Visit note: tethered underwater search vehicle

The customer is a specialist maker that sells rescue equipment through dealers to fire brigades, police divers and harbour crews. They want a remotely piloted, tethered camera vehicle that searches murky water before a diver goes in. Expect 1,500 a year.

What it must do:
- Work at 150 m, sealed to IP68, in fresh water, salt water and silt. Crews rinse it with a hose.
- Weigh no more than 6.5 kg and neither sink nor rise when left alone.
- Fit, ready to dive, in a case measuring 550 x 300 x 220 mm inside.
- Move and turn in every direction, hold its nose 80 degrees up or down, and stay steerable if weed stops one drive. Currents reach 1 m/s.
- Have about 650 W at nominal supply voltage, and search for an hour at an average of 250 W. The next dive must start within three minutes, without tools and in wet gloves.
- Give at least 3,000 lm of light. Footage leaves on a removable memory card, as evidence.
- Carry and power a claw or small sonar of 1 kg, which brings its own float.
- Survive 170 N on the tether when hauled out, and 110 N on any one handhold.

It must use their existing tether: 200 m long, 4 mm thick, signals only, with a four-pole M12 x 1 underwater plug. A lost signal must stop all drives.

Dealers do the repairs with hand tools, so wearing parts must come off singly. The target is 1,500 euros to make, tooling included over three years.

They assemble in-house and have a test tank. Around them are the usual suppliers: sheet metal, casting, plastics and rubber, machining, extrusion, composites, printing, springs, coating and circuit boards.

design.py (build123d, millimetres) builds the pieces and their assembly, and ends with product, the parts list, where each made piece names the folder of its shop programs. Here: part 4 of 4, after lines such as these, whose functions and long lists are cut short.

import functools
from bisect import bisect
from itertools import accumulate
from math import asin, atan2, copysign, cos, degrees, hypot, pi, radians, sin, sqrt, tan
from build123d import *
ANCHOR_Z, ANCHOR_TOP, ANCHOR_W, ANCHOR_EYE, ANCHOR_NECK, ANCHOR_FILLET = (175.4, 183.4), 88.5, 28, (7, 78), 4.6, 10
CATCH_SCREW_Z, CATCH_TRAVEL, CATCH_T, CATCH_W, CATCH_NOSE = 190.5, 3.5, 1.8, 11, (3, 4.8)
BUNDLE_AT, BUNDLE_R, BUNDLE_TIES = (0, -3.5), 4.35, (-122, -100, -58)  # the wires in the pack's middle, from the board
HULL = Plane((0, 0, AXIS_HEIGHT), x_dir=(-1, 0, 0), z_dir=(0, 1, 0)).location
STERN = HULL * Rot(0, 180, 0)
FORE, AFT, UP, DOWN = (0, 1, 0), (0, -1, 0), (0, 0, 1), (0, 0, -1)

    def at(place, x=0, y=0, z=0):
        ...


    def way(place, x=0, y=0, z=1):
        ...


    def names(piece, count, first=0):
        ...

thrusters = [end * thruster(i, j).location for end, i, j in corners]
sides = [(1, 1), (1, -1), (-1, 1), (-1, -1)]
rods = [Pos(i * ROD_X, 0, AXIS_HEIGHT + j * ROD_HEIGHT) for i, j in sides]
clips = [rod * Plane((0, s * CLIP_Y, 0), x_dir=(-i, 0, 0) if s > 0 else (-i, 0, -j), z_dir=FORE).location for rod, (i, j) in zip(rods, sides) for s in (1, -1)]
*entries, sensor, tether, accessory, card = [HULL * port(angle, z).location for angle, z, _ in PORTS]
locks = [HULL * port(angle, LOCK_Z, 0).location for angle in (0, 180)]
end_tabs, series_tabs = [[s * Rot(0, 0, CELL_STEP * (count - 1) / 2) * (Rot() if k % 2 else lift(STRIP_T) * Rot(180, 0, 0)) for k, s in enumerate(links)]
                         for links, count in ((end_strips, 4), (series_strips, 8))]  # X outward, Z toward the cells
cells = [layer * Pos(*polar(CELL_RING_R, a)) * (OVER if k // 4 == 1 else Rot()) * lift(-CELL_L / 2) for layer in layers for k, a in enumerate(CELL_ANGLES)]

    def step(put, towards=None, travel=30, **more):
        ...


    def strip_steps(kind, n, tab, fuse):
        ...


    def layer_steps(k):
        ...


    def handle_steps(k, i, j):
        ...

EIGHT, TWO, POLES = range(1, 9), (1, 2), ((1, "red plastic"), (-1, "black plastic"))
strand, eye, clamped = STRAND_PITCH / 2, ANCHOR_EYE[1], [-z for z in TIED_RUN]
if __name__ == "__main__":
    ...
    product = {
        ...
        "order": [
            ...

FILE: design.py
            {"group": "plate", "steps": [step("Pressure plate-1"), step(names("Cushion", 2), FORE, 60)]},
            {"group": "camera", "steps": [step("Camera carrier-1"), step("Camera-1", FORE), step(names("Camera screw", 2), AFT), step("Chip pad-1", AFT), step("Video encoder-1", AFT),
                                          step(names("Camera screw", 2, 2), FORE, 40), step(names("Compass post", 2), FORE, 40), step(names("Camera screw", 2, 1), AFT),
                                          step("Compass board-1", FORE), step(names("Camera screw", 2, 3), FORE), step(names("Gap pad", 2), FORE, 50)]},
            {"group": "nose", "steps": [step("Front shell-1"), step("Window-1", FORE), step("Window O-ring-1", FORE), step("Window gasket-1", FORE), step("Bezel-1", FORE), step(names("Bezel screw", 4), FORE),
                                        step("Desiccant-1", AFT, 120)]},  # a fresh one, each time the cabin is closed
            *[{"group": f"cell {c + 1}", "steps": [step(f"Cell-{c + 1}"), step(f"Cell washer-{c + 1}", way(cell))]} for c, cell in enumerate(cells)],
            *[strip_steps("End", k + 1, tab, 5 * (k == 2)) for k, tab in enumerate(end_tabs)], *[strip_steps("Series", k + 1, tab, k + 1) for k, tab in enumerate(series_tabs)],
            layer_steps(0), layer_steps(1),
            {"group": "dome", "steps": [step("Battery dome-1"), step("Battery O-ring-3", FORE), step("Battery O-ring-4", FORE), *[step(part, AFT) for part in ("Pull ring-1", "Ring keeper-1", names("Keeper screw", 2))]]},
            {"group": "pack", "steps": [step("@cell layer 1"), step("@cell layer 2", AFT), step(names("Tie rod", 3), FORE, 170), step(names("Pack nut", 3), FORE), step(names("Pack nut", 3, 1), AFT),
                                        step(names("Cable tie", len(BUNDLE_TIES)), in_place="tied"), step("Protection board-1", AFT), step(names("Pack nut", 3, 2), AFT), step("Foam ring-1", FORE)]},
            {"group": "battery", "steps": [  # the socket's lead is drawn through the pack, and all plugs and the fuse go in at the tube's open stern
                step("Battery cap-1"), step("Power socket-1", FORE), step("Relief valve-1", FORE), step("Battery O-ring-1", AFT), step("Battery O-ring-2", AFT),
                step("Battery tube-1", AFT), step("@pack", AFT, 200), step("@dome", AFT)]},
            *[s for k, side in enumerate(sides) for s in handle_steps(k, *side)],
            step("Centre housing-1"), step(["Power plug-1", "Relief valve-2"], AFT), step("Power O-ring-2", AFT), step("Power O-ring-1", AFT),
            *[step(f"Lead socket-{k + 1}", way(entry), 40) for k, entry in enumerate(entries)],
            step(["Depth sensor-1", "Socket-2"], DOWN), step("Socket cap-1", DOWN), step("Socket-1", UP),
            *[step(part, UP, 40) for part in ("Card O-ring-1", "Card neck-1", "Card reader-1", "Card plug-1", "Card O-ring-2", "Card cap-1")],
            *[step(part, FORE, 50) for part in ("Cabin O-ring-1", "Cabin O-ring-2", names("Post", 4), "Driver board-1", names("Standoff", 4), "Control board-1", names("Post", 4, 1), "@camera")],
            step(names("Carrier screw", 4), FORE, 70), step("@nose", FORE, 130),  # with the valve open; the cabin is then pumped down by 0.3 bar, which tests its seals and holds the shell on with 300 N
            step(names("Rail", 4), AFT, 190), step(names("Rail stud", 2), UP), step(names("Rail stud", 2, 1), DOWN),
            step("@bow", FORE, 100), step(names("Rail screw", 4), FORE, 70),
            *[step(f"@handle {k + 1}", AFT, 380) for k in range(4)], step(names("Rod screw", 2), (1, 0, 0)), step(names("Rod screw", 2, 1), (-1, 0, 0)),
            step("@stern", AFT, 70), step(names("Rail screw", 4, 1), AFT, 70), step(names("Rod screw", 2, 2), (1, 0, 0)), step(names("Rod screw", 2, 3), (-1, 0, 0)),
            *[step(f"Lead plug-{k + 1}", way(entry), 70) for k, entry in enumerate(entries)],  # the stern leads are threaded through the grips before they get their plugs
            *[step(f"Lead clip-{k + 1}", way(clip, 1, 0, 0), 12) for k, clip in enumerate(clips)],
            step("@battery", AFT, 260), *[step(f"@lock {n}", way(lock), 70) for n, lock in zip(TWO, locks)],
            step("Latch-1", UP), step("Latch pin-1", (1, 0, 0), 170),
            step("@plate", AFT, 80), step("Plate pin-1", (1, 0, 0), 160), step("Plate pin-2", (-1, 0, 0), 160), step("Hook pin-1", (1, 0, 0), 170),
            {"put": ["Catch-1"], "path": [(0, -CATCH_TRAVEL, 0), (0, 0, 30)]}, step("Catch washer-1", UP), step("Catch screw-1", UP),
            step("Tether plug-1", UP), step(names("Tether tie", 2), in_place="tied")],
        "show": [
            {"light": True, "seconds": 0.5},
            *[{"move": {f"thruster {n}": (1 if n <= 4 else -1) * sum(copysign(turns, v) for turns, v in zip(mix, t.position - HULL.position)) for n, t in zip(EIGHT, thrusters)}, "seconds": 1.8, "steady": True}
              for mix in ((0, 1080, 0), (0, 1080, 1080), (1080, 1080, 1080))]],
        "spec": {"grams": 5700, "size": [267, 480, None], "volts": 21.6, "watts": 650, "ip": 68,  # 165 high without anchor and tether plug; tight to 15 bar from outside
                 "loads": [{"on": "Stern bracket-1", "newtons": 170, "way": AFT, "at": at(STERN, 0, eye, ANCHOR_Z[0])},  # hauled out by its tether, with a jerk of three times its weight
                           {"on": "Side rod-1", "newtons": 110, "way": UP, "at": at(rods[0])}]},  # swung up by one grip
    }
